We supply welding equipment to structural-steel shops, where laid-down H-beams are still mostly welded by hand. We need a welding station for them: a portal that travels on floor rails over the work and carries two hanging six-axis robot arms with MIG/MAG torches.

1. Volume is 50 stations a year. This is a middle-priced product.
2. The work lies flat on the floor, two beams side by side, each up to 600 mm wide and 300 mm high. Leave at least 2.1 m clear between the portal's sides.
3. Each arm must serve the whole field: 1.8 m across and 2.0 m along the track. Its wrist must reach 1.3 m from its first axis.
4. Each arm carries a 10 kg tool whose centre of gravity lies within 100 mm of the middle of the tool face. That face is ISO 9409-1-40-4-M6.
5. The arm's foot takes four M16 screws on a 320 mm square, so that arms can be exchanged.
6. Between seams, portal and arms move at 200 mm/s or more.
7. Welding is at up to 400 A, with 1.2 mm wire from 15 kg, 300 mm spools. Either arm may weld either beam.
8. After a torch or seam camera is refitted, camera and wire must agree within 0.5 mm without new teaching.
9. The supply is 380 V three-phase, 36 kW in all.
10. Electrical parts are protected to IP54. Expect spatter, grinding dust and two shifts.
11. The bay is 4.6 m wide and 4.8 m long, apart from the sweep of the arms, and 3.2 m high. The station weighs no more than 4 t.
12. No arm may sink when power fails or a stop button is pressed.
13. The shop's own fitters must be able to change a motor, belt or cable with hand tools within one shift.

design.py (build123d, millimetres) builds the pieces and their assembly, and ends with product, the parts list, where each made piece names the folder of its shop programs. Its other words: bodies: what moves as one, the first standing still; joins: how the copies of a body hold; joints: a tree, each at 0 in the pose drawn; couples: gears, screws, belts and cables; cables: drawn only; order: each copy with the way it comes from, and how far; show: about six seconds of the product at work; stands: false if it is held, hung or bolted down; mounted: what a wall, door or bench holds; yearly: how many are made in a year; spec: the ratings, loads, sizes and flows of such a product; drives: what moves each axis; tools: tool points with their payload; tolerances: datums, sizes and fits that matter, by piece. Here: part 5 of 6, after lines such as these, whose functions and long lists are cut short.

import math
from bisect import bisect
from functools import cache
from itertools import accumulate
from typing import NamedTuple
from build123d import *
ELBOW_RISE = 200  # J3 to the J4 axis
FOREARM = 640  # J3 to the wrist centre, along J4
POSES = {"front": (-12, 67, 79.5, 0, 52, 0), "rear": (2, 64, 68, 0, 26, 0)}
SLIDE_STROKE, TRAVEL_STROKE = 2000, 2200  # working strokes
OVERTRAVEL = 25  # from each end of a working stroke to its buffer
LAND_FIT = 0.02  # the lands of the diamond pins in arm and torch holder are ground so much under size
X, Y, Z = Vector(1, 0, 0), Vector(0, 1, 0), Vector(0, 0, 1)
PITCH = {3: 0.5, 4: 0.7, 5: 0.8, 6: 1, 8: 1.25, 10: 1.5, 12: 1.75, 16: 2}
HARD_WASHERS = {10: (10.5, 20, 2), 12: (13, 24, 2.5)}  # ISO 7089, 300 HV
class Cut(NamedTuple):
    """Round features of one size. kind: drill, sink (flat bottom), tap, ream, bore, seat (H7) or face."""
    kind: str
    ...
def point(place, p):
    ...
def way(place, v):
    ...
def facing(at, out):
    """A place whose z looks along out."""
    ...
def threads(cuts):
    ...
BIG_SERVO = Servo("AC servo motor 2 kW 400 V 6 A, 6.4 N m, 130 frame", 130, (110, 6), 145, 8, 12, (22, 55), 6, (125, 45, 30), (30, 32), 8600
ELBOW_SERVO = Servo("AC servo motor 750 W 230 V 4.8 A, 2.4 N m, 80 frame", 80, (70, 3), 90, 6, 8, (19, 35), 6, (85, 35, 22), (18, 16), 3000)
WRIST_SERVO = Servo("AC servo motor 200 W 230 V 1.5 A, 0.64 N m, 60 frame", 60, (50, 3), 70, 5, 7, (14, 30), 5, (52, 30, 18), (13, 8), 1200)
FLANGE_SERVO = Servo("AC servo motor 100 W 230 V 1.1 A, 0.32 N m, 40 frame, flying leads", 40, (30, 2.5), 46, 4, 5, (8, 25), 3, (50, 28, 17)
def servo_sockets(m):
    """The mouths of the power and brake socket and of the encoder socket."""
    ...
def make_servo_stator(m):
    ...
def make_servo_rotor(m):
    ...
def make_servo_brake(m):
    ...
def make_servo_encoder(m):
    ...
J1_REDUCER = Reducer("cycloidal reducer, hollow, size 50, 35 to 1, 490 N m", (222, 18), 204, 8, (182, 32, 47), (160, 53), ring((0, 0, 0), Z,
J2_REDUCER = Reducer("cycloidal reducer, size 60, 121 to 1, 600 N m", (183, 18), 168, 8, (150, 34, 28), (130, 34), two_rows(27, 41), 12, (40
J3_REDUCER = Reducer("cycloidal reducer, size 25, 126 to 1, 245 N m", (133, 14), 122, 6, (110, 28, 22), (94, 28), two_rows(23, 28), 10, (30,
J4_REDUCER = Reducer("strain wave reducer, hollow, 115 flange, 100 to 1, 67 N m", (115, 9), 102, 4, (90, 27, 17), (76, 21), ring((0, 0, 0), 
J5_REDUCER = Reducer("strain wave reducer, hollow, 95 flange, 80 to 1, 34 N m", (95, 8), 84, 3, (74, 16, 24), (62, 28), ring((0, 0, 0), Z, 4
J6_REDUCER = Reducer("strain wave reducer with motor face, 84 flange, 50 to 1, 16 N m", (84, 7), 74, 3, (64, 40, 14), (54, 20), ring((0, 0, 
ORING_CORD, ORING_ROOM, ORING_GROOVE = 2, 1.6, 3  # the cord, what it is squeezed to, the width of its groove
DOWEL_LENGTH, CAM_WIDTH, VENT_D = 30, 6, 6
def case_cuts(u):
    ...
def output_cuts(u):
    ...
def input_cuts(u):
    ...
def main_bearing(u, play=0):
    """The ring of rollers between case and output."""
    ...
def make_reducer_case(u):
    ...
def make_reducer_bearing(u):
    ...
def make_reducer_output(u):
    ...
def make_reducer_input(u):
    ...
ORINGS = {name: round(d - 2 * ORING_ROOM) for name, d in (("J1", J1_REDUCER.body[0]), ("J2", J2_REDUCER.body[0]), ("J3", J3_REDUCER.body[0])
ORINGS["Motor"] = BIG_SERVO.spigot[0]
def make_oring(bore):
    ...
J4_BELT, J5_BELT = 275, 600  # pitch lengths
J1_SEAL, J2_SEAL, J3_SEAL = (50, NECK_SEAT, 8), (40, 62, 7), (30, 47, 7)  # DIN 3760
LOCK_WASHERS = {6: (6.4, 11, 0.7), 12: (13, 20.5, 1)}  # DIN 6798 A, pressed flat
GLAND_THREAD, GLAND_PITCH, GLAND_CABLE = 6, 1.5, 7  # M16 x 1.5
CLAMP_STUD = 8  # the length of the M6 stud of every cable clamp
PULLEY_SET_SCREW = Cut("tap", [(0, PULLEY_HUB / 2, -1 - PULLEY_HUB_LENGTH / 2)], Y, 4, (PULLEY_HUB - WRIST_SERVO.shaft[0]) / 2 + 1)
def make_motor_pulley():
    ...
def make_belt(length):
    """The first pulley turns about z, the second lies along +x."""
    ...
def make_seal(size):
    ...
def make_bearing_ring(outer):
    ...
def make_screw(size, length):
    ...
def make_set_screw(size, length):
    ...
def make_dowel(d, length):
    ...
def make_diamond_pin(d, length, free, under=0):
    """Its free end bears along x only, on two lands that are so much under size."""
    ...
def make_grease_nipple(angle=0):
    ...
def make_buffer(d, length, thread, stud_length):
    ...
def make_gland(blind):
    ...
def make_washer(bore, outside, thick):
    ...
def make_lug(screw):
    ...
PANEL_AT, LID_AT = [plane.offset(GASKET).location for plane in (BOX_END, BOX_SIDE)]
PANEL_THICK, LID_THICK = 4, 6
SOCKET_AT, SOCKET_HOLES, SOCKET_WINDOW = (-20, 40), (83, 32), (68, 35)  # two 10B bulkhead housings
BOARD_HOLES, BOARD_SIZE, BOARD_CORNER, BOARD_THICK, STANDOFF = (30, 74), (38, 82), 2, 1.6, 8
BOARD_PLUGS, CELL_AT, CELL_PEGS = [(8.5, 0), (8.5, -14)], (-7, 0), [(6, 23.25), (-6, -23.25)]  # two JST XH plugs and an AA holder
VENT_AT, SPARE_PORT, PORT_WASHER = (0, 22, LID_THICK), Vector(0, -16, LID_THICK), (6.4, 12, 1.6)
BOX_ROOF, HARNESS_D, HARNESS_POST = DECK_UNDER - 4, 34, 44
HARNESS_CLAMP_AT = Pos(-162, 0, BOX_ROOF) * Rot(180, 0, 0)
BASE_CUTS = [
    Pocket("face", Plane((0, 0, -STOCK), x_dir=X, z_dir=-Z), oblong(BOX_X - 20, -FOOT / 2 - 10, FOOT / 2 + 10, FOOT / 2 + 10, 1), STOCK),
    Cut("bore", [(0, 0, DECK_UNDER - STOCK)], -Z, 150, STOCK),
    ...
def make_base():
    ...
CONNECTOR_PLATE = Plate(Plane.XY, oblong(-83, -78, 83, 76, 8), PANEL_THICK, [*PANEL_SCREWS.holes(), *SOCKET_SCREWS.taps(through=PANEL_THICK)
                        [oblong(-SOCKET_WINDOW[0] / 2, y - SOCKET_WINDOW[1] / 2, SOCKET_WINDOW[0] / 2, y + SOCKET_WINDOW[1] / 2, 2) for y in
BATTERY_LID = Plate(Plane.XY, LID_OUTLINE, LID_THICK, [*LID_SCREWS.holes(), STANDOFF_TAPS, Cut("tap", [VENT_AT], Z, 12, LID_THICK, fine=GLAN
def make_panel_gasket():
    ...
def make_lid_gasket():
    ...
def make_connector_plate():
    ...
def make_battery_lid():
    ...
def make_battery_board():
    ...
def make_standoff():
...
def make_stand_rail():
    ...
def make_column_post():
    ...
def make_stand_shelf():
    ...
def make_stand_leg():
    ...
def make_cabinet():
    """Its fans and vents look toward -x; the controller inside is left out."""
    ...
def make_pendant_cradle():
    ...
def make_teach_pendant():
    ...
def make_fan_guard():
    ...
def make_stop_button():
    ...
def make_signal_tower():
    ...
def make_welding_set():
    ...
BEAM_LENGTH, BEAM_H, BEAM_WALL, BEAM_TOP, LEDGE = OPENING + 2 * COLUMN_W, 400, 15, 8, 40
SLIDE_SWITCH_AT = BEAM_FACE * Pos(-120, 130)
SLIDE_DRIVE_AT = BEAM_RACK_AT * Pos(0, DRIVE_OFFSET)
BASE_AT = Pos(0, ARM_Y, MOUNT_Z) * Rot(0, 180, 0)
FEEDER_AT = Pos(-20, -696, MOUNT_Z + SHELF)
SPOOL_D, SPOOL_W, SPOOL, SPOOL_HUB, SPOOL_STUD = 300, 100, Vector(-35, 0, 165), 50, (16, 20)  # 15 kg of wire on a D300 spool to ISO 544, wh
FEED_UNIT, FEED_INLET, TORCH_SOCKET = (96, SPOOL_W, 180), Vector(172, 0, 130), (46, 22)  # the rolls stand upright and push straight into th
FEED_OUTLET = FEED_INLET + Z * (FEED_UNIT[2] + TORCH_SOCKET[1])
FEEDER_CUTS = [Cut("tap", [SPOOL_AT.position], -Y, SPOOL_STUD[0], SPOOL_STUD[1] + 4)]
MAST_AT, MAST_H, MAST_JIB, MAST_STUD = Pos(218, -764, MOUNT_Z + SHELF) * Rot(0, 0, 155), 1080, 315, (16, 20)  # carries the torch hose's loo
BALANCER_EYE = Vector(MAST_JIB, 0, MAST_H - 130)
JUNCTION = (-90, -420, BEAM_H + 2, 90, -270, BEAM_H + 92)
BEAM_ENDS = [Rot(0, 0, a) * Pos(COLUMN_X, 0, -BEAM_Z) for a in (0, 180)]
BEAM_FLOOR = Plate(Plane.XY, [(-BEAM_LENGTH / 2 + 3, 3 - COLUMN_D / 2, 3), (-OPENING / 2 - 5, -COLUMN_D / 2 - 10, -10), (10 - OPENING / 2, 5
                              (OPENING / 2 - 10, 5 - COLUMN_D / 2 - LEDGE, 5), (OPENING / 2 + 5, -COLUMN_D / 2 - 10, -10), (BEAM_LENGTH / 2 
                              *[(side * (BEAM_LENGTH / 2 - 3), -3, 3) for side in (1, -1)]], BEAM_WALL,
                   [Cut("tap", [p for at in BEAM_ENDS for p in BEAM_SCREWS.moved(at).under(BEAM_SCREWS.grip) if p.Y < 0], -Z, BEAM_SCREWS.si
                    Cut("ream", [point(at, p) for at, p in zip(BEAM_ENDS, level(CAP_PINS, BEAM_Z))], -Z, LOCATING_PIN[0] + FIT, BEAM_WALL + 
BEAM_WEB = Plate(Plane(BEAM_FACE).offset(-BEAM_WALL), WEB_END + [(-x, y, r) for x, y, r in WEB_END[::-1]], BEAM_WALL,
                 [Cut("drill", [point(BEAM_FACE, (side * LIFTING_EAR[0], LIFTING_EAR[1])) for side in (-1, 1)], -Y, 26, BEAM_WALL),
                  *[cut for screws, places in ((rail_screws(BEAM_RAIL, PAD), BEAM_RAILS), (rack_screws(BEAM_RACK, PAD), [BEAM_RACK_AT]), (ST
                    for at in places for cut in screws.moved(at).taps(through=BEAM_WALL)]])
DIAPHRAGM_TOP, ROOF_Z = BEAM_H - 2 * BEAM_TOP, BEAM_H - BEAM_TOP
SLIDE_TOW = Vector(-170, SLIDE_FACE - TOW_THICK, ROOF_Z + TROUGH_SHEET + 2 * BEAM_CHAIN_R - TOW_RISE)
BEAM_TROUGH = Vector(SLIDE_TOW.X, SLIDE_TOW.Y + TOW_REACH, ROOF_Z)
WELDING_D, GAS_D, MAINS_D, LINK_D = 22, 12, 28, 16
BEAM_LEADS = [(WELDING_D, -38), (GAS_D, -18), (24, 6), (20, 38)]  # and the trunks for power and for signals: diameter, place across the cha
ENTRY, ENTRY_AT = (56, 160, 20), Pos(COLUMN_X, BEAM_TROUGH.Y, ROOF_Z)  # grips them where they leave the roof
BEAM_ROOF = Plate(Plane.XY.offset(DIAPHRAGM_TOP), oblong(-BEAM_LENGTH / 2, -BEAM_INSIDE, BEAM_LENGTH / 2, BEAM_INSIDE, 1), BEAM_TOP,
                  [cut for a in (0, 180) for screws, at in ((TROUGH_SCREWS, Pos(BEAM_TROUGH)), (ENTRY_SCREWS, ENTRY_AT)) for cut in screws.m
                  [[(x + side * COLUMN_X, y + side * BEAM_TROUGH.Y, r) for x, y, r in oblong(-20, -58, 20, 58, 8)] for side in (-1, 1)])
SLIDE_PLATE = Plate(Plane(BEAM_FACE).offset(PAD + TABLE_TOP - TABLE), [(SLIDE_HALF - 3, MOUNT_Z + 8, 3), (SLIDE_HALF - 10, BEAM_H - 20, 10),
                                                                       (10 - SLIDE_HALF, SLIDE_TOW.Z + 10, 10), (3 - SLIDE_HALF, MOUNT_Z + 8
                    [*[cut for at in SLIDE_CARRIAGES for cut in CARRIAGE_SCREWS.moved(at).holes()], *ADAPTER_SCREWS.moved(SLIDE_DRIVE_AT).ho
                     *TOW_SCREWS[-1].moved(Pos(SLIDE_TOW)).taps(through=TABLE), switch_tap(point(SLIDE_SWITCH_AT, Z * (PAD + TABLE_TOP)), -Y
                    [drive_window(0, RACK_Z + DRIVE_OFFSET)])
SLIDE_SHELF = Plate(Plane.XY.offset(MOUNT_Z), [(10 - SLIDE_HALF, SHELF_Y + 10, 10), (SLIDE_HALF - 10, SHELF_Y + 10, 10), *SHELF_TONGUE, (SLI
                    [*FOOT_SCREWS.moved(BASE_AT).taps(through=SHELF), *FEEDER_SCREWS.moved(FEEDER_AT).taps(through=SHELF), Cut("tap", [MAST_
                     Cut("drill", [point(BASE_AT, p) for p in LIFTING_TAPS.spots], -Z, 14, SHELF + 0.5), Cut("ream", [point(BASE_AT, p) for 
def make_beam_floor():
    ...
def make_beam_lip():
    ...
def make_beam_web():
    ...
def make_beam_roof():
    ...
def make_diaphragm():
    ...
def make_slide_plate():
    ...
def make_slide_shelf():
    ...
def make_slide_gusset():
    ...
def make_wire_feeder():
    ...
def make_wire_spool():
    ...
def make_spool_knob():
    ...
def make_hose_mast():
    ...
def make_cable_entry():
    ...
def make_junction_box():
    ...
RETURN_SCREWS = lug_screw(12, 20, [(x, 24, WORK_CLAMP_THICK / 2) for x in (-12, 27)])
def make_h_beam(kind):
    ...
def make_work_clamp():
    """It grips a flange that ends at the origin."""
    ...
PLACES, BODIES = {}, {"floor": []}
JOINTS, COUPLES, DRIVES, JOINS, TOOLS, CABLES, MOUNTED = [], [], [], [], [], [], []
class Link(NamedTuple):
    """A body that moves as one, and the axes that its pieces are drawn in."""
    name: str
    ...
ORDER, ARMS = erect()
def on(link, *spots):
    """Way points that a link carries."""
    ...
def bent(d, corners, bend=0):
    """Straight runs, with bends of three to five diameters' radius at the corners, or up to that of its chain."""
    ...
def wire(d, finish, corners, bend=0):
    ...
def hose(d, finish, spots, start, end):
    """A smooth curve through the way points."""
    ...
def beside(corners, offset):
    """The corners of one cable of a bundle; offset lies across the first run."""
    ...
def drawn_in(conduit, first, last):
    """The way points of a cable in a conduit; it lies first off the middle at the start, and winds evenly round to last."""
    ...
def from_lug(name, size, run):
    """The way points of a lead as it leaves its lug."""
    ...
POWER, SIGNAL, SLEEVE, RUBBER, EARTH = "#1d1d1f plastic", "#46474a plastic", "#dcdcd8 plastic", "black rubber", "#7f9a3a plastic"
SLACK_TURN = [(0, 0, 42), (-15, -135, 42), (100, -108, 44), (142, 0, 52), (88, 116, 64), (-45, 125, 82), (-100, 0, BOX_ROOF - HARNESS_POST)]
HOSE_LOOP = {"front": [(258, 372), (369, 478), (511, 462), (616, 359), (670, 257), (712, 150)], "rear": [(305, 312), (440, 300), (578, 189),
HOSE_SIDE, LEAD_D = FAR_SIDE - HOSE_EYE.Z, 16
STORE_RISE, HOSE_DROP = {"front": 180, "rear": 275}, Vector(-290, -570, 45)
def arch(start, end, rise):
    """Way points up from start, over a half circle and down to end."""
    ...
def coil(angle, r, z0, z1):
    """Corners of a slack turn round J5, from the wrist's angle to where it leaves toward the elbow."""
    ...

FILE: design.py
def wire_arm(name, slide, turret, upper, elbow, fore, wrist, hand):
    base = Link(slide.name, slide.at * BASE_AT)
    panel, end = base.within(PANEL_AT), turret.within(CONDUIT_END_AT * facing(CLAMP_EYE, X))
    sockets = lambda at, m: [point(at, p) for p in servo_sockets(m)]

    # from the base's sockets through its clamp, the slack turn, the guard tube and the gland, in a braided sleeve that isn't drawn
    (p1, s1), (p2, s2) = sockets(J1_MOTOR_AT, BIG_SERVO), sockets(J2_MOTOR_AT, BIG_SERVO)
    harness = on(turret, Y * (MOTOR_DECK + NECK_H)) + on(base, *SLACK_TURN, point(HARNESS_CLAMP_AT, (-24, 0, HARNESS_POST)))
    post = point(J2_LEAD_POST, Z * -CABLE_POST.Z)
    to_conduit = on(turret, Y * MOTOR_DECK, (0, 438, 0), (-100, 438, 14), (-185, 350, -105), (-100, 322, -185)) + on(end, Z * -75, (0, 0, 0))
    to_motor = {"J1": [(460, (p1.X - 50, 460, -15), p1 - X * 50, p1), (s1.Y, (s1.X - 26, s1.Y, -22), s1 - X * 26, s1)],
                "J2": [(425, (77, 425, -22), (80, 425, -105), (125, post.Y, post.Z + 3.2), (p2.X + 36, post.Y, post.Z + 3.2), p2 + X * 36, p2),
                       (445, (80, 445, -14), (76, 425, -122), (125, post.Y, post.Z - 5.2), (s2.X + 10, post.Y, post.Z - 5.2), s2 + X * 24, s2)]}
    up_to_conduit = {}
    for axis, pair in HARNESS.items():
        for k, (d, x, z) in enumerate(pair):
            inside = beside(harness, way(turret.at, (x, 0, z)))
            across = way(panel.at.inverse(), inside[-1][1] - harness[-1][1])
            contact = (1.5 * across.X, SOCKET_AT[k] + 0.8 * across.Y)
            corners = on(panel, (*contact, -10), (*contact, -32)) + inside[::-1]
            if axis in to_motor:
                wire(d, (POWER, SIGNAL)[k], corners + on(turret, (x, to_motor[axis][k][0], z), *to_motor[axis][k][1:]), 50)
            else:
                seal = on(end, CONDUIT_LAY[axis, k] - Z * (CONDUIT_END[1] + 6), CONDUIT_LAY[axis, k])
                up_to_conduit[axis, k] = bent(d, corners + beside(to_conduit, way(turret.at, (x, 0, z)))[1:-1] + seal, 50)

    # from the battery board to the encoder socket, with a loop that lets the lid be taken out
    for k, (x, y) in enumerate(BOARD_PLUGS):
        plug = base.within(LID_AT * facing(Z * -STANDOFF, -Z))
        wire(3, SIGNAL, on(plug, (x, y, BOARD_THICK), (x, y, 22 + 5 * k), (x, 70 - 5 * k, 22 + 5 * k), (x, 70 - 5 * k, 150 - 5 * k), (x, -20 - 5 * k, 150 - 5 * k)) + on(panel, (-28, SOCKET_AT[1] + 5 * k, -42), (-28, SOCKET_AT[1] + 5 * k, -10)))

    # the corrugated conduit, which bends to a radius of 50: round the turret, through the upper arm, to the elbow cover; drawn smooth
    # It bows out from both hubs: 470 long across J2, whose range asks 410, and 315 across J3, whose range asks 290.
    eyes, drum = [[point(at, CLAMP_EYE) for at in places] for places in (CONDUIT_CLAMPS, DRUM_CLAMPS)]
    hose(CONDUIT_D, SLEEVE, on(end, (0, 0, 0), Z * CONDUIT_END[0]) + on(turret, drum[0], (-147, 250, 92), drum[1], (-17, 254, 183), (92, 296, 267), (183, 332, 220))
         + on(upper, (5, 54, 153), eyes[0], (112, 41, 135), (200, 42, 128), (300, 48, 130), (400, 46, 128), (495, 39, 130), eyes[1], (572, 11, 147))
         + on(elbow, (0, 47, 172), (54, 100, 162), (105, 113, 113), CONDUIT_PORT, CONDUIT_PORT + CONDUIT_WAY * 8), way(end.at, Z), way(elbow.at, CONDUIT_WAY))
    conduit = CABLES[-1]["through"][:-1]

    # through the conduit, down into the elbow housing, and on to the four motors
    (p3, s3), (p4, s4), (p5, s5), (p6, s6) = [sockets(*motor) for motor in ((J3_MOTOR_AT, ELBOW_SERVO), (J4_MOTOR_AT, WRIST_SERVO), (J5_MOTOR_AT, WRIST_SERVO), (J6_MOTOR_AT, FLANGE_SERVO))]

    def lead(axis, k, z, corners):
        d, place = HARNESS[axis][k][0], CONDUIT_LAY[axis, k]
        leaving = way(elbow.at * PORT_AT * Rot(0, 0, 210), place)
        down = beside(on(elbow, CONDUIT_PORT - CONDUIT_WAY * 4, CONDUIT_PORT + CONDUIT_WAY * 12, CABLE_BAY + Z * 18, (CABLE_BAY.X, CABLE_BAY.Y, z)), leaving)
        CABLES.append({"d": d, "finish": (POWER, SIGNAL)[k], "through": up_to_conduit[axis, k] + drawn_in(conduit, way(end.at, place), leaving)[1:-1] + bent(d, down + corners)})

    def liner(y, z):
        return on(elbow, (204, ELBOW_RISE + y, z), (J4_PULLEY_X - 20, ELBOW_RISE + y, z)) + on(fore, (J4_OUT_X, y, z), (334, y, z))

    for k, (gland, socket) in enumerate(zip(J3_GLANDS[::-1], (p3, s3))):
        lead("J3", k, 10, on(elbow, gland + Z * 45, gland - Z * 55, socket + Y * 45, socket))
    lead("J4", 0, -22, on(elbow, p4 - Z * 47, p4))
    lead("J4", 1, 30, on(elbow, (150, 166, 0), s4 - Z * 30, s4))
    lead("J5", 0, 4.5, liner(0, 4.5) + on(fore, (372, 40, -45), (p5.X + 32, p5.Y, -45), p5 + X * 32, p5))
    lead("J5", 1, 0, liner(5.5, 0) + on(fore, (366, 54, -56), (s5.X + 15, s5.Y, -56), s5 + X * 15, s5))
    # J6's leads are plugged in under the cable cover, and lie in a slack turn that opens and closes with J5
    plug, j5 = fore.within(WRIST_PLUG_AT), POSES[name][4]
    for k, (z, run, height, turn, outlet, x) in enumerate((
            (-4.5, liner(0, -4.5) + on(fore, (366, 32, -40), (410, 44, -86), (470, 38, -86)), 22, coil(j5 + 55, 38, -94, -86), p6, 13),
            (0, liner(-5.5, 0) + on(fore, (372, 30, -30), (420, 52, -79), (470, 44, -79)), 13, coil(j5 + 100, 33, -80, -75), s6, 11))):
        lead("J6", k, z, run + on(plug, (-50, 0, height), (-WRIST_PLUG[0] / 2, 0, height)))
        wire(HARNESS["J6"][k][0], (POWER, SIGNAL)[k], on(wrist, outlet, (x, outlet.Y, outlet.Z), (x, outlet.Y, turn[0].Z)) + on(fore, *turn) + on(plug, (30, 0, height), (WRIST_PLUG[0] / 2, 0, height)))

    # torch hose from the feeder, and the sleeve with the sensors' leads beside it
    torch, outlet = hand.within(TORCH_AT), point(FEEDER_AT, FEED_OUTLET)
    loop = [(x, y, HOSE_SIDE) for x, y in HOSE_LOOP[name]]
    store = arch(outlet, HOSE_DROP, STORE_RISE[name])
    wire(2, "bright steel", on(slide.within(MAST_AT), BALANCER_EYE) + on(slide, store[len(store) // 2] + Z * HOSE_D / 2))
    hose(HOSE_D, RUBBER, on(slide, *store, (-275, -560, -140)) + on(turret, (172, 250, -170), (97, 400, -205), (30, 545, -205))
         + on(elbow, (280, 60, -165), (HOSE_POST.X, HOSE_POST.Y, HOSE_SIDE), *loop) + on(hand, (9, -164, -117), (95, -196, -21)) + on(torch, -Z * (TORCH_BODY + TORCH_BOOT)), Z, way(torch.at, Z))
    lens_back = Vector(CAMERA[0] + 20, CAMERA[1], 36)
    hose(LEAD_D, SLEEVE, on(slide, (-76, JUNCTION[1], BEAM_H + 20), (-76, -520, BEAM_H + 10), (0, -625, BEAM_H - 10), (115, -660, BEAM_H + 20), *[p + Y * 28 for p in store[2:-1]], HOSE_DROP + Vector(-20, 22), (-300, -545, -140)) + on(turret, (200, 250, -190), (92, 395, -235), (0, 540, -215))
         + on(elbow, (260, 54, -182), *[(x + (FOREARM - 190 - x) * 0.12, y - 12 - y / 30, z - 22) for x, y, z in [(HOSE_POST.X, HOSE_POST.Y, HOSE_SIDE - 22), *loop]])
         + on(hand, (-8, -140, -90), (40, -168, 10), (150, -132, 44), (237, -95, 40), lens_back), way(slide.at, -Y), way(hand.at, Y))
    contact = point(FLANGE_AT, (-SENSOR_D / 2 - 6, 0, 20))
    wire(5, RUBBER, on(hand, (150, -132, 44), (contact.X, -95, 0), contact))

    # on the slide: from the terminal box to the base's plugs and earth lug, the slide's drive, and the feeder's welding, gas and control ports
    for k, (y, d) in enumerate(zip(SOCKET_AT, (20, 14))):
        end = PANEL_THICK + SOCKET_HEIGHT + HOOD_LENGTH + HOOD_GLAND
        wire(d, RUBBER, on(panel, (0, y, end), (0, y, end + 86)) + on(slide, (460 - 20 * k, -420, -70), (300 - 22 * k, -420, 60), (270 - 22 * k, -450, 300), (190 - 30 * k, -500, BEAM_H + 25), (40 - 30 * k, -500, BEAM_H + 25),
                                                                         (40 - 30 * k, JUNCTION[1], BEAM_H + 25)))
    wire(5, EARTH, from_lug(f"{name} earth", 6, 70) + on(slide, (256, -400, BEAM_H + 45), (JUNCTION[3], -400, BEAM_H + 45)))
    drive, switch = point(SLIDE_DRIVE_AT, DRIVE_SOCKET), point(SLIDE_SWITCH_AT, SWITCH_PLUG)
    wire(5, SIGNAL, on(slide, switch, (switch.X, -450, switch.Z), (-50, -450, BEAM_H + 15), (-50, JUNCTION[1], BEAM_H + 15)))
    wire(10, POWER, on(slide, (70, JUNCTION[1], BEAM_H + 50), (70, drive.Y, BEAM_H + 50), drive + X * 40 + Z * 120, drive + X * 40, drive))
    for d, x, y, across, height in ((WELDING_D, -68, -550, -15, 140), (GAS_D, -40, -530, 12, 110), (8, -20, -518, 32, 85)):
        port, high = point(FEEDER_AT, FEED_INLET + Vector(across, FEED_UNIT[1] / 2, height)), BEAM_H + 76
        wire(d, RUBBER, on(slide, (x, JUNCTION[1], high), (x, y, high), (port.X, y, high), (port.X, y, port.Z), port))
    leaves = SPOOL - Z * (SPOOL_D / 2 - 10)
    wire(1.2, "copper", on(slide.within(FEEDER_AT), leaves, (FEED_INLET.X, 0, leaves.Z), FEED_INLET), SPOOL_D / 2)


def chain_run(trough, end, stroke, y):
    """Way points through an energy chain, so far from its middle, from the fixed to the moving end."""
    middle, moving = CHAIN_END[2] / 2, point(trough.at.inverse(), end.at.position)
    low, high = TROUGH_SHEET + middle, moving.Z + middle
    bend = (moving.X - stroke / 2 - OVERTRAVEL - CHAIN_END[0] - high + low) / 2
    return on(trough, (-CHAIN_END[0] / 2, y, low), (bend, y, low), (bend, y, high)) + on(end, (-CHAIN_END[0] / 2, y, middle))


def chain(trough, end, stroke, radius):
    """Between its end brackets a chain is drawn as its two side bands"""
    for side in (-1, 1):
        wire(14, POWER, chain_run(trough, end, stroke, side * (CHAIN_ROOM[0] + CHAIN_END[1]) / 4), radius)
    return lambda y: chain_run(trough, end, stroke, y)

def wire_portal():
    floor, portal, link = Link("floor", Location()), Link("portal", Location()), []
    for side, turn, name, hand, kind in ((1, 0, "front", "right", "wide"), (-1, 180, "rear", "left", "narrow")):
        mirror = lambda *spots, link=portal: on(link, *[(side * x, y, z) for x, y, z in spots])
        face, slide = portal.within(Pos(0, 0, BEAM_Z) * Rot(0, 0, turn)), ARMS[name][0]
        column, back, outer, chain_x = face.within(BEAM_ENDS[0]), CABINET_BACK, COLUMN_X + COLUMN_W / 2 + 55, COLUMN_X + TRACK_TOW.X
        from_box = lambda y: on(column, (COLUMN_W / 2, y, WAY_Z), (0, y, WAY_Z))

        # from the column's box up through column and beam, along the roof and through the chain to the slide's terminal box
        run = chain(face.within(Pos(BEAM_TROUGH)), slide.within(Pos(SLIDE_TOW) * TOW_SEATS[0]), SLIDE_STROKE, BEAM_CHAIN_R)
        for d, across in BEAM_LEADS:
            y, high = BEAM_TROUGH.Y + across, SLIDE_TOW.Z + TOW_RISE + CHAIN_END[2] / 2
            wire(d, RUBBER, from_box(y) + on(face, (COLUMN_X, y, ROOF_Z + ENTRY[2]), (COLUMN_X, y, ROOF_Z + 170), (COLUMN_X - 450, y, ROOF_Z + d / 2), (150, y, ROOF_Z + d / 2)) + run(across)
                 + on(slide, (across + 20, y, high), (across + 20, -345, high), (across + 20, -345, JUNCTION[5])), BEAM_CHAIN_R)
        link.append(from_box(WAY_Y[1] - 16) + on(face, (COLUMN_X, WAY_Y[1] - 16, 100)))
        switch = Vector(TRAVEL_SWITCH.X, side * TRAVEL_SWITCH.Y, TRAVEL_SWITCH.Z) + SWITCH_PLUG
        wire(5, SIGNAL, on(column, switch, switch + Z * 100, (switch.X, WAY_Y[0] + 10, WAY_Z - 100), (switch.X, WAY_Y[0] + 10, WAY_Z), (COLUMN_W / 2, WAY_Y[0] + 10, WAY_Z)))

        # from the cabinet: both trunks and the link to the column's box, the travel drive, earth, and the welding set, which feeds the wire feeder
        for d, y, z in ((BEAM_LEADS[2][0], -150, 800), (BEAM_LEADS[3][0], -100, 750), (LINK_D, -50, 700)):
            wire(d, RUBBER, mirror((outer, back, z), (outer, y, z), (outer, y, COLUMN_BOX_Z)))
        drive, welder_front = point(Pos(COLUMN_X, 0, 0) * TRAVEL_DRIVE_AT, DRIVE_SOCKET), STAND_AT.Y + WELDER_Y - WELDER[1] / 2
        wire(10, POWER, mirror((drive.X + 80, back, 420), (drive.X + 80, -120, 420), drive + X * 60, drive))
        wire(5, EARTH, from_lug(f"{hand} earth", 6, 30) + mirror((COLUMN_X + PORTAL_EARTH.X, back + 50, 350), (COLUMN_X + PORTAL_EARTH.X, back, 350)))
        wire(22, RUBBER, mirror((outer + 90, back, 860), (outer + 90, 50, 800), (outer + 90, welder_front, 860)))
        wire(10, RUBBER, mirror((outer, welder_front, 860), (outer, 210, 860), (outer, 210, COLUMN_BOX_Z)))

        # mains and gas come along the floor and ride up in the chain; the welding return is one insulated lead from its socket through the chain and round the track's end to the work clamp
        tow = Pos(side * chain_x, TRACK_TOW.Y, TRACK_TOW.Z)
        run = chain(floor.within(Pos(side * chain_x, TRACK_TOW.Y + TOW_REACH) * ALONG_TRACK), portal.within(tow * TOW_SEATS[1]), TRAVEL_STROKE, TRACK_CHAIN_R)
        high, across, round_end, inside = TRACK_TOW.Z + TOW_RISE + CHAIN_END[2] / 2, 38, BED_Y - BEDS * BED_LENGTH / 2 - 200, COLUMN_X + BED_X[0] - 20
        wire(MAINS_D, RUBBER, mirror((chain_x + 280, -500, MAINS_D / 2), (chain_x, -500, MAINS_D / 2), link=floor) + run(0) + mirror((chain_x, back, high)), TRACK_CHAIN_R)
        wire(GAS_D, RUBBER, mirror((chain_x + 280, -450, GAS_D / 2), (chain_x + across, -450, GAS_D / 2), link=floor) + run(side * across)
             + mirror((chain_x + across, -150, high), (chain_x + across, -150, 680), (outer, 20, 680), (outer, 20, COLUMN_BOX_Z)), TRACK_CHAIN_R)
        welder = portal.within(Pos(side * (COLUMN_X + STAND_AT.X), STAND_AT.Y, STAND_AT.Z + STAND_H) * WELDER_TURNS[turn])
        lead, work = [on(welder, p, p - X * out, p - X * out - Z * 210) for p, out in zip(WELDING_SOCKETS, (125, 95))]
        wire(WELDING_D, RUBBER, lead + mirror((COLUMN_X - 60, 470, 600), (COLUMN_X - 60, 470, 330), (outer, 470, 330), (outer, 140, 330), (outer, 140, COLUMN_BOX_Z)))
        wire(WELDING_D, RUBBER, from_lug(f"{kind} return", 12, 60) + mirror(*[(x, y, WELDING_D / 2) for x, y in ((inside - 220, -420), (inside, -420), (inside, round_end), (chain_x - across, round_end), (chain_x - across, -400))], link=floor)
             + run(-side * across) + mirror((chain_x - across, -160, high), (chain_x - across, -160, 590), (chain_x - across - 70, 510, 590), (chain_x - across - 70, 510, 290), (COLUMN_X - 60, 510, 290), (COLUMN_X - 60, 510, 600))
             + work[::-1], TRACK_CHAIN_R)
        if side > 0:  # the guard's lead, and the pendant's, whose coil is drawn as one loop
            wire(8, SIGNAL, on(floor, (chain_x + 280, -472, 4), (chain_x + 23, -472, 4)) + run(23) + on(portal, (chain_x + 23, back, high)), TRACK_CHAIN_R)
            pendant, edge = portal.within(Pos(CABINET_AT + X * COLUMN_X) * PENDANT_AT), PENDANT[0] / 2
            wire(8, SLEEVE, on(pendant, (edge, 0, 120), (edge + 70, 0, 120), (edge + 70, -20, -480), (edge - 40, -20, -480), (edge - 40, -20, -150), (edge - 40, 32, -150)))
    wire(LINK_D, SIGNAL, link[0] + link[1][::-1])
    wire(WELDING_D, RUBBER, from_lug("wide bond", 12, 60) + on(floor, (150, -430, WELDING_D / 2), (-350, -430, WELDING_D / 2)) + from_lug("narrow bond", 12, 60)[::-1])


for arm, links in ARMS.items():
    wire_arm(arm, *links)
wire_portal()


def copies(piece, shape):
    return [shape.moved(place) for place in PLACES[piece]]


if __name__ == "__main__":
    assembly = Compound(children=[
        *copies("Floor anchor", make_floor_anchor(ANCHORS)),  # Floor anchor
        *copies("Track bed", make_track_bed()),  # Track bed
        *copies("Grout", make_grout()),  # Grout
        *copies("Switch dog", make_switch_dog()),  # Switch dog
        *copies("Limit switch", make_limit_switch()),  # Limit switch
        *copies("Chain trough", make_chain_trough()),  # Chain trough
        *copies("Trough anchor", make_floor_anchor(TROUGH_SCREWS)),  # Trough anchor
        *copies("Tow arm", make_tow_arm()),  # Tow arm
        *copies("Track chain end", make_chain_end()),  # Track chain end
        *copies("Beam chain end", make_chain_end()),  # Beam chain end
        *copies("Track rack", make_rack(TRACK_RACK)),  # Track rack
        *copies("Track rail", make_rail(TRACK_RAIL)),  # Track rail
        *copies("Track carriage", make_carriage()),  # Track carriage
        *copies("Lug M12", make_lug(12)),  # Lug M12
        *copies("Lock washer M12", make_washer(*LOCK_WASHERS[12])),  # Lock washer M12
        *copies("Stop block", make_stop_block()),  # Stop block
        *copies("Buffer", make_buffer(*BUFFER)),  # Buffer
        *copies("Travel plate", make_travel_plate()),  # Travel plate
        *copies("Carriage pad", make_carriage_pad()),  # Carriage pad
        *copies("Foot pad", make_foot_pad()),  # Foot pad
        *copies("Drive adapter", make_drive_adapter()),  # Drive adapter
        *copies("Lug M6", make_lug(6)),  # Lug M6
        *copies("Lock washer M6", make_washer(*LOCK_WASHERS[6])),  # Lock washer M6
        *copies("Geared servo case", make_drive_case()),  # Geared servo case
        *copies("Geared servo shaft", make_drive_shaft()),  # Geared servo shaft
        *copies("Track rack pinion", make_rack_pinion()),  # Track rack pinion
        *copies("Foot plate", make_foot_plate()),  # Foot plate
        *copies("Column shell", make_column_shell()),  # Column shell
        *copies("Column head", make_column_head()),  # Column head
        *copies("Column batten", make_column_batten()),  # Column batten
        *copies("Column post", make_column_post()),  # Column post
        *copies("Column cap", make_column_cap()),  # Column cap
        *copies("Column gusset", make_column_gusset()),  # Column gusset
        *copies("Cabinet", make_cabinet()),  # Cabinet
        *copies("Fan guard", make_fan_guard()),  # Fan guard
        *copies("Stop button", make_stop_button()),  # Stop button
        *copies("Pendant cradle", make_pendant_cradle()),  # Pendant cradle
        *copies("Teach pendant", make_teach_pendant()),  # Teach pendant
        *copies("Column box right", make_column_box("right")),  # Column box right
        *copies("Rear stop button right", make_stop_button()),  # Rear stop button right
        *copies("Column box left", make_column_box("left")),  # Column box left
        *copies("Rear stop button left", make_stop_button()),  # Rear stop button left
        *copies("Stand shelf", make_stand_shelf()),  # Stand shelf
        *copies("Stand leg", make_stand_leg()),  # Stand leg
        *copies("Stand rail", make_stand_rail()),  # Stand rail
        *copies("Welding set", make_welding_set()),  # Welding set
        *copies("Signal tower", make_signal_tower()),  # Signal tower
        *copies("Beam floor", make_beam_floor()),  # Beam floor
        *copies("Beam web", make_beam_web()),  # Beam web
        *copies("Diaphragm", make_diaphragm()),  # Diaphragm
        *copies("Beam roof", make_beam_roof()),  # Beam roof
        *copies("Rail pad", make_rail_pad()),  # Rail pad
        *copies("Rack pad", make_rack_pad()),  # Rack pad
        *copies("Beam pad", make_beam_pad()),  # Beam pad
        *copies("Datum bar", make_datum_bar()),  # Datum bar
        *copies("Beam lip", make_beam_lip()),  # Beam lip
        *copies("Cable entry", make_cable_entry()),  # Cable entry
        *copies("Lower panel", make_lower_panel()),  # Lower panel
        *copies("Seam strip", make_seam_strip()),  # Seam strip
        *copies("Upper panel", make_upper_panel()),  # Upper panel
        *copies("Beam rack", make_rack(BEAM_RACK)),  # Beam rack
        *copies("Beam rail", make_rail(BEAM_RAIL)),  # Beam rail
        *copies("Beam carriage", make_carriage()),  # Beam carriage
        *copies("Slide plate", make_slide_plate()),  # Slide plate
        *copies("Slide shelf", make_slide_shelf()),  # Slide shelf
        *copies("Slide gusset", make_slide_gusset()),  # Slide gusset
        *copies("Beam rack pinion", make_rack_pinion()),  # Beam rack pinion
        *copies("Junction box", make_junction_box()),  # Junction box
        *copies("Wire feeder", make_wire_feeder()),  # Wire feeder
        *copies("Wire spool", make_wire_spool()),  # Wire spool
        *copies("Spool knob", make_spool_knob()),  # Spool knob
        *copies("Hose mast", make_hose_mast()),  # Hose mast
        *copies("Turret", make_turret()),  # Turret
        *copies("J1 reducer case", make_reducer_case(J1_REDUCER)),  # J1 reducer case
        *copies("J1 main bearing", make_reducer_bearing(J1_REDUCER)),  # J1 main bearing
        *copies("J1 reducer output", make_reducer_output(J1_REDUCER)),  # J1 reducer output
        *copies("J1 reducer input", make_reducer_input(J1_REDUCER)),  # J1 reducer input
        *copies("J1 O-ring", make_oring(ORINGS["J1"])),  # J1 O-ring
        *copies("Centre wheel", make_centre_wheel()),  # Centre wheel
        *copies("Base", make_base()),  # Base
        *copies("Guard tube", make_guard_tube()),  # Guard tube
        *copies("Tube O-ring", make_oring(ORINGS["Tube"])),  # Tube O-ring
        *copies("Tube liner", make_tube_liner()),  # Tube liner
        *copies("Harness clamp", stud_clamp(HARNESS_D, HARNESS_POST)),  # Harness clamp
        *copies("Cable neck", make_cable_neck()),  # Cable neck
        *copies("Neck O-ring", make_oring(ORINGS["Neck"])),  # Neck O-ring
        *copies("Harness gland", make_harness_gland()),  # Harness gland
        *copies("J1 seal", make_seal(J1_SEAL)),  # J1 seal
        *copies("Grease nipple", make_grease_nipple()),  # Grease nipple
        *copies("Angled nipple", make_grease_nipple(45)),  # Angled nipple
        *copies("Bumper", make_buffer(*BUMPERS["Bumper"])),  # Bumper
        *copies("Elbow bumper", make_buffer(*BUMPERS["Elbow bumper"])),  # Elbow bumper
        *copies("Washer M12", make_washer(*HARD_WASHERS[12])),  # Washer M12
        *copies("Washer M10", make_washer(*HARD_WASHERS[10])),  # Washer M10
        *copies("Motor O-ring", make_oring(ORINGS["Motor"])),  # Motor O-ring
        *copies("2 kW motor stator", make_servo_stator(BIG_SERVO)),  # 2 kW motor stator
        *copies("2 kW motor brake", make_servo_brake(BIG_SERVO)),  # 2 kW motor brake
        *copies("2 kW motor encoder", make_servo_encoder(BIG_SERVO)),  # 2 kW motor encoder
        *copies("2 kW motor rotor", make_servo_rotor(BIG_SERVO)),  # 2 kW motor rotor
        *copies("Pinion", make_pinion()),  # Pinion
        *copies("J2 reducer case", make_reducer_case(J2_REDUCER)),  # J2 reducer case
        *copies("J2 main bearing", make_reducer_bearing(J2_REDUCER)),  # J2 main bearing
        *copies("J2 reducer output", make_reducer_output(J2_REDUCER)),  # J2 reducer output
        *copies("J2 reducer input", make_reducer_input(J2_REDUCER)),  # J2 reducer input
        *copies("J2 O-ring", make_oring(ORINGS["J2"])),  # J2 O-ring
        *copies("J2 seal", make_seal(J2_SEAL)),  # J2 seal
        *copies("Upper arm", make_upper_arm()),  # Upper arm
        *copies("Elbow housing", make_elbow_housing()),  # Elbow housing
        *copies("J3 reducer case", make_reducer_case(J3_REDUCER)),  # J3 reducer case
        *copies("J3 main bearing", make_reducer_bearing(J3_REDUCER)),  # J3 main bearing
        *copies("J3 reducer output", make_reducer_output(J3_REDUCER)),  # J3 reducer output
        *copies("J3 reducer input", make_reducer_input(J3_REDUCER)),  # J3 reducer input
        *copies("J3 O-ring", make_oring(ORINGS["J3"])),  # J3 O-ring
        *copies("J3 seal", make_seal(J3_SEAL)),  # J3 seal
        *copies("750 W motor stator", make_servo_stator(ELBOW_SERVO)),  # 750 W motor stator
        *copies("750 W motor brake", make_servo_brake(ELBOW_SERVO)),  # 750 W motor brake
        *copies("750 W motor encoder", make_servo_encoder(ELBOW_SERVO)),  # 750 W motor encoder
        *copies("750 W motor rotor", make_servo_rotor(ELBOW_SERVO)),  # 750 W motor rotor
        *copies("Cable post", make_cable_post()),  # Cable post
        *copies("J4 reducer case", make_reducer_case(J4_REDUCER)),  # J4 reducer case
        *copies("J4 main bearing", make_reducer_bearing(J4_REDUCER)),  # J4 main bearing
        *copies("J4 reducer output", make_reducer_output(J4_REDUCER)),  # J4 reducer output
        *copies("J4 reducer input", make_reducer_input(J4_REDUCER)),  # J4 reducer input
        *copies("J4 pulley", make_j4_pulley()),  # J4 pulley
        *copies("J4 motor bracket", make_j4_motor_bracket()),  # J4 motor bracket
        *copies("200 W motor stator", make_servo_stator(WRIST_SERVO)),  # 200 W motor stator
        *copies("200 W motor brake", make_servo_brake(WRIST_SERVO)),  # 200 W motor brake
        *copies("200 W motor encoder", make_servo_encoder(WRIST_SERVO)),  # 200 W motor encoder
        *copies("200 W motor rotor", make_servo_rotor(WRIST_SERVO)),  # 200 W motor rotor
        *copies("Motor pulley", make_motor_pulley()),  # Motor pulley
        *copies("Shim", make_shim()),  # Shim
        *copies("J4 belt", make_belt(J4_BELT)),  # J4 belt
        *copies("Cable liner", make_cable_liner()),  # Cable liner
        *copies("J4 flange", make_j4_flange()),  # J4 flange
        *copies("Forearm", make_forearm()),  # Forearm
        *copies("J5 reducer case", make_reducer_case(J5_REDUCER)),  # J5 reducer case
        *copies("J5 main bearing", make_reducer_bearing(J5_REDUCER)),  # J5 main bearing
        *copies("J5 reducer output", make_reducer_output(J5_REDUCER)),  # J5 reducer output
        *copies("J5 reducer input", make_reducer_input(J5_REDUCER)),  # J5 reducer input
        *copies("Wrist housing", make_wrist_housing()),  # Wrist housing
        *copies("Wrist bearing outer ring", make_bearing_ring(outer=True)),  # Wrist bearing outer ring
        *copies("Wrist bearing inner ring", make_bearing_ring(outer=False)),  # Wrist bearing inner ring
        *copies("Back cap", make_back_cap()),  # Back cap
        *copies("Trunnion", make_trunnion()),  # Trunnion
        *copies("J5 pulley", make_j5_pulley()),  # J5 pulley
        *copies("J5 motor plate", make_j5_motor_plate()),  # J5 motor plate
        *copies("J5 belt", make_belt(J5_BELT)),  # J5 belt
        *copies("J6 reducer case", make_reducer_case(J6_REDUCER)),  # J6 reducer case
        *copies("J6 main bearing", make_reducer_bearing(J6_REDUCER)),  # J6 main bearing
        *copies("J6 reducer output", make_reducer_output(J6_REDUCER)),  # J6 reducer output
        *copies("J6 reducer input", make_reducer_input(J6_REDUCER)),  # J6 reducer input
        *copies("100 W motor stator", make_servo_stator(FLANGE_SERVO)),  # 100 W motor stator
        *copies("100 W motor brake", make_servo_brake(FLANGE_SERVO)),  # 100 W motor brake
        *copies("100 W motor encoder", make_servo_encoder(FLANGE_SERVO)),  # 100 W motor encoder
        *copies("100 W motor rotor", make_servo_rotor(FLANGE_SERVO)),  # 100 W motor rotor
        *copies("Tool flange", make_tool_flange()),  # Tool flange
        *copies("Cable clamp", make_cable_clamp()),  # Cable clamp
        *copies("Wrist plug", make_wrist_plug()),  # Wrist plug
        *copies("Cup plug", make_cup_plug()),  # Cup plug
        *copies("Cover gasket", make_cover_gasket()),  # Cover gasket
        *copies("Belt cover", make_belt_cover()),  # Belt cover
        *copies("Wrist cap", make_wrist_cap()),  # Wrist cap
        *copies("Cable cover", make_cable_cover()),  # Cable cover
        *copies("Conduit clamp", make_conduit_clamp()),  # Conduit clamp
        *copies("Conduit end", make_conduit_end()),  # Conduit end
        *copies("Elbow gasket", make_elbow_gasket()),  # Elbow gasket
        *copies("Elbow cover", make_elbow_cover()),  # Elbow cover
        *copies("Grommet", make_grommet()),  # Grommet
        *copies("Rear gasket", make_rear_gasket()),  # Rear gasket
        *copies("Rear plate", make_rear_plate()),  # Rear plate
        *copies("Blind gland", make_gland(blind=True)),  # Blind gland
        *copies("Gland", make_gland(blind=False)),  # Gland
        *copies("Panel gasket", make_panel_gasket()),  # Panel gasket
        *copies("Connector plate", make_connector_plate()),  # Connector plate
        *copies("Socket", make_socket()),  # Socket
        *copies("Battery lid", make_battery_lid()),  # Battery lid
        *copies("Standoff", make_standoff()),  # Standoff
        *copies("Breather", make_breather()),  # Breather
        *copies("Sealing washer", make_washer(*PORT_WASHER)),  # Sealing washer
        *copies("Battery board", make_battery_board()),  # Battery board
        *copies("Lid gasket", make_lid_gasket()),  # Lid gasket
        *copies("Plug", make_plug()),  # Plug
        *copies("Hose holder", make_hose_holder()),  # Hose holder
        *copies("Shock sensor", make_shock_sensor()),  # Shock sensor
        *copies("Torch holder", make_torch_holder()),  # Torch holder
        *copies("Seam camera", make_seam_camera()),  # Seam camera
        *copies("Torch clamp", make_torch_clamp()),  # Torch clamp
        *copies("Torch body", make_torch_body()),  # Torch body
        *copies("Torch neck", make_torch_neck()),  # Torch neck
        *copies("Torch nozzle", make_torch_nozzle()),  # Torch nozzle
        *copies("H-beam narrow", make_h_beam("narrow")),  # H-beam narrow
        *copies("H-beam wide", make_h_beam("wide")),  # H-beam wide
        *copies("Work clamp", make_work_clamp()),  # Work clamp
        *copies("Diamond pin", make_diamond_pin(*LOCATING_PIN, PIN_PROUD)),  # Diamond pin
        *copies("Diamond pin 5x16", make_diamond_pin(*TORCH_DOWEL, TORCH_DOWEL[1] - TORCH_DOWEL_SEAT, LAND_FIT)),  # Diamond pin 5x16
        *copies("Diamond pin 8x30", make_diamond_pin(J3_REDUCER.dowels[1], DOWEL_LENGTH, DOWEL_LENGTH / 2, LAND_FIT)),  # Diamond pin 8x30
        *copies("Diamond pin 12x30", make_diamond_pin(J2_REDUCER.dowels[1], DOWEL_LENGTH, DOWEL_LENGTH / 2, LAND_FIT)),  # Diamond pin 12x30
        *copies("Dowel 5x16", make_dowel(5, 16)),  # Dowel 5x16
        *copies("Dowel 6x16", make_dowel(6, 16)),  # Dowel 6x16
        *copies("Dowel 12x40", make_dowel(12, 40)),  # Dowel 12x40
        *copies("Dowel 12x55", make_dowel(12, 55)),  # Dowel 12x55
        *copies("Dowel 20x80", make_dowel(20, 80)),  # Dowel 20x80
        *copies("Screw M3x6", make_screw(3, 6)),  # Screw M3x6
        *copies("Screw M3x10", make_screw(3, 10)),  # Screw M3x10
        *copies("Screw M3x12", make_screw(3, 12)),  # Screw M3x12
        *copies("Screw M3x14", make_screw(3, 14)),  # Screw M3x14
        *copies("Screw M3x16", make_screw(3, 16)),  # Screw M3x16
        *copies("Screw M4x8", make_screw(4, 8)),  # Screw M4x8
        *copies("Screw M4x10", make_screw(4, 10)),  # Screw M4x10
        *copies("Screw M4x12", make_screw(4, 12)),  # Screw M4x12
        *copies("Screw M4x14", make_screw(4, 14)),  # Screw M4x14
        *copies("Screw M4x16", make_screw(4, 16)),  # Screw M4x16
        *copies("Screw M4x20", make_screw(4, 20)),  # Screw M4x20
        *copies("Screw M4x30", make_screw(4, 30)),  # Screw M4x30
        *copies("Screw M5x12", make_screw(5, 12)),  # Screw M5x12
        *copies("Screw M5x16", make_screw(5, 16)),  # Screw M5x16
        *copies("Screw M5x25", make_screw(5, 25)),  # Screw M5x25
        *copies("Screw M5x30", make_screw(5, 30)),  # Screw M5x30
        *copies("Screw M6x8", make_screw(6, 8)),  # Screw M6x8
        *copies("Screw M6x10", make_screw(6, 10)),  # Screw M6x10
        *copies("Screw M6x12", make_screw(6, 12)),  # Screw M6x12
        *copies("Screw M6x20", make_screw(6, 20)),  # Screw M6x20
        *copies("Screw M6x25", make_screw(6, 25)),  # Screw M6x25
        *copies("Screw M6x30", make_screw(6, 30)),  # Screw M6x30
        *copies("Screw M6x35", make_screw(6, 35)),  # Screw M6x35
        *copies("Screw M6x60", make_screw(6, 60)),  # Screw M6x60
        *copies("Screw M8x10", make_screw(8, 10)),  # Screw M8x10
        *copies("Screw M8x12", make_screw(8, 12)),  # Screw M8x12
        *copies("Screw M8x20", make_screw(8, 20)),  # Screw M8x20
        *copies("Screw M8x25", make_screw(8, 25)),  # Screw M8x25
        *copies("Screw M8x30", make_screw(8, 30)),  # Screw M8x30
        *copies("Screw M8x35", make_screw(8, 35)),  # Screw M8x35
        *copies("Screw M8x40", make_screw(8, 40)),  # Screw M8x40
        *copies("Screw M10x25", make_screw(10, 25)),  # Screw M10x25
        *copies("Screw M10x35", make_screw(10, 35)),  # Screw M10x35
        *copies("Screw M10x45", make_screw(10, 45)),  # Screw M10x45
        *copies("Screw M12x20", make_screw(12, 20)),  # Screw M12x20
        *copies("Screw M12x30", make_screw(12, 30)),  # Screw M12x30
        *copies("Screw M12x40", make_screw(12, 40)),  # Screw M12x40
        *copies("Screw M12x50", make_screw(12, 50)),  # Screw M12x50
        *copies("Screw M12x110", make_screw(12, 110)),  # Screw M12x110
        *copies("Screw M16x40", make_screw(16, 40)),  # Screw M16x40
        *copies("Screw M16x55", make_screw(16, 55)),  # Screw M16x55
        *copies("Set screw M4x6", make_set_screw(4, 6)),  # Set screw M4x6
        *copies("Set screw M6x8", make_set_screw(6, 8)),  # Set screw M6x8
        *copies("Set screw M8x8", make_set_screw(8, 8)),  # Set screw M8x8
        *copies("Set screw M10x10", make_set_screw(10, 10)),  # Set screw M10x10
        *copies("Set screw M12x30", make_set_screw(12, 30)),  # Set screw M12x30
    ])

GREY, BLACK, PALE, DARK = "#6e7176 paint", "#26272a paint", "#d2d3d1 paint", "#3a3b3d paint"
IRON, ALLOY, STEEL, ALUMINIUM = "ductile iron", "aluminium A356", "mild steel S235", "aluminium 6061-T6"
TEMPER = "T6"  # upper arm, elbow housing, forearm and wrist housing are solution-treated, quenched and aged to 75 HB at least


def made(piece, material, finish, cuts=()):
    return {piece: {"folder": piece.lower().replace(" ", "_"), "material": material, "finish": finish, **({"threads": threads(cuts)} if threads(cuts) else {})}}


def bought(piece, name, material, finish, grams, cuts=(), **more):
    return {piece: {"bought": name, "material": material, "finish": finish, "grams": round(grams, 1), **({"threads": threads(cuts)} if threads(cuts) else {}), **more}}


def stud(d, length, pitch=None):
    return [{"male": True, "d": d, "pitch": pitch or PITCH[d], "from": [0, 0, 0], "to": [0, 0, -length]}]


def servo_pieces(name, m):
    label = f"{m.label}, with shaft seal, 24 V spring-applied brake and 17 bit multi-turn absolute encoder"
    return {**bought(f"{name} stator", label, "aluminium, laminations and copper", "black paint", 0.6 * m.grams), **bought(f"{name} rotor", label, "steel and magnets", "bright steel", 0.22 * m.grams),
            **bought(f"{name} brake", label, "steel", "black paint", 0.15 * m.grams), **bought(f"{name} encoder", label, "aluminium", "black paint", 0.03 * m.grams)}


def reducer_pieces(axis, u):
    return {**bought(f"{axis} reducer case", u.label, "alloy steel", "grey steel", 0.4 * u.grams, case_cuts(u)), **bought(f"{axis} main bearing", u.label, "bearing steel", "ground steel", 6e-3 * main_bearing(u).volume),
            **bought(f"{axis} reducer output", u.label, "bearing steel", "bright steel", 0.48 * u.grams, output_cuts(u)),
            **bought(f"{axis} reducer input", u.label, "alloy steel", "bright steel", 0.09 * u.grams, input_cuts(u))}


def guide_pieces(where, rail, rack):
    guide, drive = f"profile rail and carriages 35, low, {rail} long, 49.5 kN", f"rack set, module 2, {rack} long, with pinion of 25 teeth"
    return {**bought(f"{where} rail", guide, "bearing steel", "ground steel", 6.3 * rail), **bought(f"{where} carriage", guide, "bearing steel", "ground steel", 1140, CARRIAGE_SCREWS.taps()),
            **bought(f"{where} rack", drive, "steel C45", "blackened steel", 4 * rack), **bought(f"{where} rack pinion", drive, "alloy steel", "bright steel", 370, [RACK_PINION_SET_SCREW])}


GEARED_SERVO = "geared AC servo motor 750 W 230 V, planetary 20 to 1, 43 N m, output in taper roller bearings for 5.5 kN, with brake and multi-turn absolute encoder"
CONTROL_CABINET = "floor cabinet IP54 with fans, stop button, safety relay, transformer 230 V and two power supplies 24 V 10 A, controller not drawn"
COLUMN_BOX = {"right": "terminal box IP54, 500 x 470 x 90, with stop button", "left": "terminal box IP54, 500 x 420 x 195, with stop button and signal tower 24 V"}
THIN_BEARING = "thin section bearing 50 x 65 x 7, radial, sealed, 6.1 kN"
GLAND = "brass cable gland M16 x 1.5, cable 5 to 9 mm, IP68"
TORCH = "robot MIG/MAG welding torch 500 A, air cooled, 25 degree neck, insulated keyed shank, hose 3.6 m"
CONNECTOR = "heavy duty connector 10B, with 18 poles of 16 A 500 V or 42 poles of 10 A 250 V: bulkhead housing with locking levers, keyed hood with gland"
PIECES = {
    **made("Base", IRON, BLACK, BASE_CUTS), **made("Turret", IRON, GREY, TURRET_CUTS), **made("Upper arm", ALLOY, GREY, UPPER_ARM_CUTS), **made("Elbow housing", ALLOY, GREY, ELBOW_CUTS),

    **made("Forearm", ALLOY, GREY, FOREARM_CUTS), **made("Belt cover", ALLOY, GREY), **made("Cable cover", ALLOY, GREY), **made("Wrist housing", ALLOY, DARK, WRIST_CUTS),
    **made("Elbow cover", "ASA", "#26272a plastic"), **made("Wrist cap", ALUMINIUM, BLACK), **made("Back cap", ALUMINIUM, BLACK), **made("Rear plate", ALUMINIUM, "aluminium", REAR_PLATE.cuts),
    **made("Connector plate", STEEL, BLACK, CONNECTOR_PLATE.cuts), **made("Battery lid", STEEL, BLACK, BATTERY_LID.cuts), **made("Panel gasket", "rubber NBR", "black rubber"), **made("Lid gasket", "rubber NBR", "black rubber"),
    **made("Cover gasket", "rubber NBR", "black rubber"), **made("Battery board", "FR4", "green"),
    **made("Guard tube", ALUMINIUM, "aluminium"), **made("Pinion", "case-hardening steel 16MnCr5", "bright steel", [PINION_SET_SCREW]), **made("Centre wheel", "case-hardening steel 16MnCr5", "bright steel"),
    **made("J4 motor bracket", ALUMINIUM, "aluminium", J4_BRACKET.cuts), **made("J5 motor plate", STEEL, "zinc steel", J5_PLATE.cuts), **made("J4 pulley", ALUMINIUM, "aluminium"),
    **made("J5 pulley", ALUMINIUM, "aluminium"), **made("J4 flange", ALUMINIUM, "aluminium", J4_FLANGE_CUTS), **made("Cable liner", "acetal (POM)", "white plastic"), **made("Trunnion", "steel C45", "blackened steel"),
    **made("Tool flange", "stainless steel 304", "stainless steel", FLANGE_CUTS), **made("Torch holder", ALUMINIUM, "aluminium", HOLDER.cuts), **made("Torch clamp", ALUMINIUM, "aluminium", CLAMP.cuts),
    **made("Track bed", STEEL, DARK, TRACK_BED.cuts), **made("Travel plate", STEEL, BLACK, TRAVEL_PLATE.cuts), **made("Foot plate", STEEL, PALE), **made("Column shell", STEEL, PALE, COLUMN_CUTS),
    **made("Column post", STEEL, PALE, POST_CUTS), **made("Column cap", STEEL, PALE, COLUMN_CAP.cuts), **made("Column gusset", STEEL, PALE), **made("Lower panel", "steel DC01", PALE), **made("Upper panel", "steel DC01", PALE),
    **made("Stand shelf", STEEL, PALE), **made("Stand leg", STEEL, PALE), **made("Beam floor", STEEL, PALE, BEAM_FLOOR.cuts), **made("Beam web", STEEL, PALE, BEAM_WEB.cuts),
    **made("Beam roof", STEEL, PALE, BEAM_ROOF.cuts), **made("Diaphragm", STEEL, PALE), **made("Slide plate", STEEL, DARK, SLIDE_PLATE.cuts), **made("Slide shelf", STEEL, DARK, SLIDE_SHELF.cuts),
    **made("Slide gusset", STEEL, DARK), **made("Stop block", STEEL, PALE, STOP_CUTS), **made("Elbow gasket", "foam", "black rubber"), **made("Rear gasket", "rubber NBR", "black rubber"),
    **made("Rail pad", STEEL, PALE), **made("Rack pad", STEEL, PALE), **made("Datum bar", STEEL, PALE), **made("Carriage pad", STEEL, DARK), **made("Switch dog", STEEL, PALE),
    **made("Column head", STEEL, PALE, HEAD_CUTS), **made("Column batten", STEEL, PALE, BATTEN_CUTS), **made("Stand rail", STEEL, PALE), **made("Seam strip", STEEL, PALE), **made("Beam lip", STEEL, PALE),
    **made("Drive adapter", STEEL, "blackened steel", DRIVE_ADAPTER.cuts), **made("Foot pad", STEEL, BLACK), **made("Beam pad", STEEL, PALE),
    **made("Cable neck", ALUMINIUM, "aluminium", [NECK_TAP]), **made("Tube liner", "acetal (POM)", "white plastic"),
    **made("Chain trough", "galvanised steel DX51D", "zinc steel"), **made("Tow arm", STEEL, DARK, TOW_CUTS),
    **servo_pieces("2 kW motor", BIG_SERVO), **servo_pieces("750 W motor", ELBOW_SERVO), **servo_pieces("200 W motor", WRIST_SERVO), **servo_pieces("100 W motor", FLANGE_SERVO),
    **reducer_pieces("J1", J1_REDUCER), **reducer_pieces("J2", J2_REDUCER), **reducer_pieces("J3", J3_REDUCER),
    **reducer_pieces("J4", J4_REDUCER), **reducer_pieces("J5", J5_REDUCER), **reducer_pieces("J6", J6_REDUCER),
    **guide_pieces("Track", TRACK_RAIL, TRACK_RACK), **guide_pieces("Beam", BEAM_RAIL, BEAM_RACK),
    **{f"{name} O-ring": {"bought": f"ORING {bore}x{ORING_CORD}"} for name, bore in ORINGS.items()},
    **{piece: entry for k, size in enumerate((J1_SEAL, J2_SEAL, J3_SEAL), 1)
       for piece, entry in bought(f"J{k} seal", "rotary shaft seal %d x %d x %d, type A, FKM" % size, "rubber FKM", "black rubber", size[1] / 3).items()},
    **bought("J4 belt", f"timing belt round-tooth 5 mm, 9 wide, endless, {J4_BELT} long", "rubber", "black rubber", 8, flexible=True),
    **bought("J5 belt", f"timing belt round-tooth 5 mm, 9 wide, endless, {J5_BELT} long", "rubber", "black rubber", 18, flexible=True),
    **bought("Motor pulley", "timing pulley HTD 5M, 30 teeth, 9 mm belt, bore 14, keyway", "aluminium 6061", "aluminium", 62, [PULLEY_SET_SCREW]),
    **bought("Wrist bearing outer ring", THIN_BEARING, "bearing steel", "ground steel", 24),
    **bought("Wrist bearing inner ring", THIN_BEARING, "bearing steel", "ground steel", 28),
    **bought("Grease nipple", "grease nipple DIN 71412 A, M8", "steel", "zinc steel", 5, threads=stud(8, 6)),
    **bought("Gland", GLAND, "brass", "nickel", 26, threads=stud(16, GLAND_THREAD, GLAND_PITCH)),
    **bought("Blind gland", f"{GLAND}, with blanking insert", "brass", "nickel", 27, threads=stud(16, GLAND_THREAD, GLAND_PITCH)),
    **bought("Breather", "breather plug M12 x 1.5, IP67", "aluminium", "aluminium", 15, threads=stud(12, 6, GLAND_PITCH)),
    **bought("Grommet", f"slit rubber grommet for a {2 * NOTCH_R:g} mm notch, conduit of {CONDUIT_D}, 3 mm panel", "rubber", "black rubber", 5, flexible=True),
    **bought("Lug M6", "tubular cable lug DIN 46235, 6 mm2, M6", "copper", "nickel", 3), **bought("Lug M12", "tubular cable lug DIN 46235, 120 mm2, M12", "copper", "nickel", 115),
    **bought("Lock washer M6", "serrated lock washer DIN 6798 A, M6", "spring steel", "zinc steel", 0.4), **bought("Lock washer M12", "serrated lock washer DIN 6798 A, M12", "spring steel", "zinc steel", 1.7),
    "Sealing washer": {"bought": "NYLON M6"},
    **bought("Standoff", "hexagon standoff M3 x 8, male and female", "brass", "nickel", 1.5, threads=stud(3, LID_THICK) + threads([Cut("tap", [Z * STANDOFF], Z, 3, 6)])),
    **bought("Shim", "shim ring 4 x 9 x 1", "steel", "bright steel", 0.4),
    **bought("Socket", CONNECTOR, "aluminium", "#b9bcbe paint", 190), **bought("Plug", CONNECTOR, "aluminium", "#b9bcbe paint", 320),
    **bought("Shock sensor", "torch shock sensor with 24 V stop contact and insulating flange, ISO 9409-1-40", "aluminium", "black paint", 700, SENSOR_CUTS),
    **bought("Seam camera", "laser seam camera 24 V, Ethernet, on a foot with pin holes 50 apart", "aluminium", "aluminium", 622, CAMERA_CUTS),
    **bought("Torch body", TORCH, "brass and plastic", "#2b2b2d plastic", 650), **bought("Torch neck", TORCH, "copper and steel", "#55565a paint", 380), **bought("Torch nozzle", TORCH, "copper", "nickel", 140),
    **bought("Hose holder", "swivel holder for a torch hose, M10 stud", "aluminium and PA6", "black plastic", 120, threads=stud(10, 10)),
    **bought("Conduit clamp", f"cable clamp for a conduit of {CONDUIT_D}, M6 stud", "PA6 and steel", "black plastic", 30, threads=stud(6, CLAMP_STUD)),
    **bought("Conduit end", f"conduit end fitting NW {CONDUIT_BORE}, IP65, with a slit seal for eight cables, in a holder with M6 stud", "PA6 and steel", "black plastic", 50, threads=stud(6, CLAMP_STUD)),
    **bought("Harness clamp", f"cushioned cable clamp for a bundle of {HARNESS_D} on a post, M6 stud", "PA6 and steel", "black plastic", 40, threads=stud(6, CLAMP_STUD)),
    **bought("Harness gland", "brass cable gland M50 x 1.5, IP68, with a slit insert for twelve cables and strain relief", "brass", "nickel", 290, threads=stud(NECK_THREAD, HARNESS_GLAND[1], GLAND_PITCH)),
    **bought("Cable clamp", "cable clamp for a bundle of 16, M6 stud", "PA6 and steel", "black plastic", 15, threads=stud(6, CLAMP_STUD)),
    **bought("Cable post", "cable clamp for a bundle of 16 on a post, M6 stud", "PA6 and steel", "black plastic", 25, threads=stud(6, CLAMP_STUD)),
    **bought("Junction box", "terminal box IP54 with bracket, 500 V 32 A, with a way through for welding lead and gas hose", "steel", "#8d8f91 paint", 1900),
    **bought("Wire feeder", "four-roll robot wire feeder 24 V 5 A, 200 N, with gas valve and spool arm; rolls and hub insulated from the case", "steel and plastic", "black paint", 7700, FEEDER_CUTS),
    **bought("Wire spool", "spool D300 with 15 kg of welding wire 1.2", "steel and plastic", "black plastic", 15700),
    **bought("Spool knob", "hand knob 80 with M16 stud", "PA6", "black plastic", 100, threads=stud(*SPOOL_STUD)),
    **bought("Hose mast", "torch hose mast with balancer 2 to 4 kg, M16 stud", "steel", "black paint", 3400, threads=stud(*MAST_STUD)),
    **bought("Cable entry", "split cable entry frame with four grommets and strain relief", "PA6", "black plastic", 130),
    **bought("Track chain end", f"energy chain 100 x 32, R {TRACK_CHAIN_R}, 1.8 m: end bracket with strain relief and half of the links", "PA6-GF30", "black plastic", 1400, CHAIN_END_CUTS),
    **bought("Beam chain end", f"energy chain 100 x 32, R {BEAM_CHAIN_R}, 1.6 m: end bracket with strain relief and half of the links", "PA6-GF30", "black plastic", 1250, CHAIN_END_CUTS),
    **bought("Limit switch", "inductive safety sensor M18 x 1, 24 V, 5 mm, two channels, M12 plug", "brass", "nickel", 70,
             threads=[{"male": True, "d": SWITCH[0], "pitch": 1, "from": SWITCH_PLUG - Z * 10, "to": SWITCH_PLUG - Z * SWITCH[1]}]),
    **bought("Work clamp", "welding earth screw clamp 600 A", "brass", "brass", 1200, RETURN_SCREWS.taps()),
    **bought("Wrist plug", "keyed in-line connectors, 6 poles of 250 V 5 A and 8 signal poles, in a holder with M6 stud", "PA6", "black plastic", 20, threads=stud(6, CLAMP_STUD)),
    **bought("Cup plug", "cup plug DIN 443, 12", "steel", "zinc steel", 1.4), **bought("Diamond pin", "diamond dowel pin 12 m6 x 40, hardened and ground", "steel", "ground steel", 31),
    **{piece: entry for d, length, grams in ((*TORCH_DOWEL, 2.1), (J3_REDUCER.dowels[1], DOWEL_LENGTH, 9.7), (J2_REDUCER.dowels[1], DOWEL_LENGTH, 22))
       for piece, entry in bought(f"Diamond pin {d}x{length}", f"diamond dowel pin {d} m6 x {length}, {d - LAND_FIT:g} over the lands, hardened and ground", "steel", "ground steel", grams).items()},
    **bought("Angled nipple", "grease nipple DIN 71412 B, 45 degrees, M8", "steel", "zinc steel", 8, threads=stud(8, 6)),
    **{piece: entry for (name, size), joules in zip(BUMPERS.items(), (260, 90))
       for piece, entry in bought(name, f"polyurethane bumper {size[0]} x {size[1]}, 92 Shore A, {joules} J, with M{size[2]} stud", "rubber", "black rubber", size[0] * size[1] / 20, threads=stud(*size[2:])).items()},
    **{f"Washer M{size}": {"bought": f"ISO7089 M{size}", "finish": "blackened steel"} for size in HARD_WASHERS},
    **bought("Geared servo case", GEARED_SERVO, "aluminium and steel", "black paint", 6200), **bought("Geared servo shaft", GEARED_SERVO, "alloy steel", "bright steel", 500),
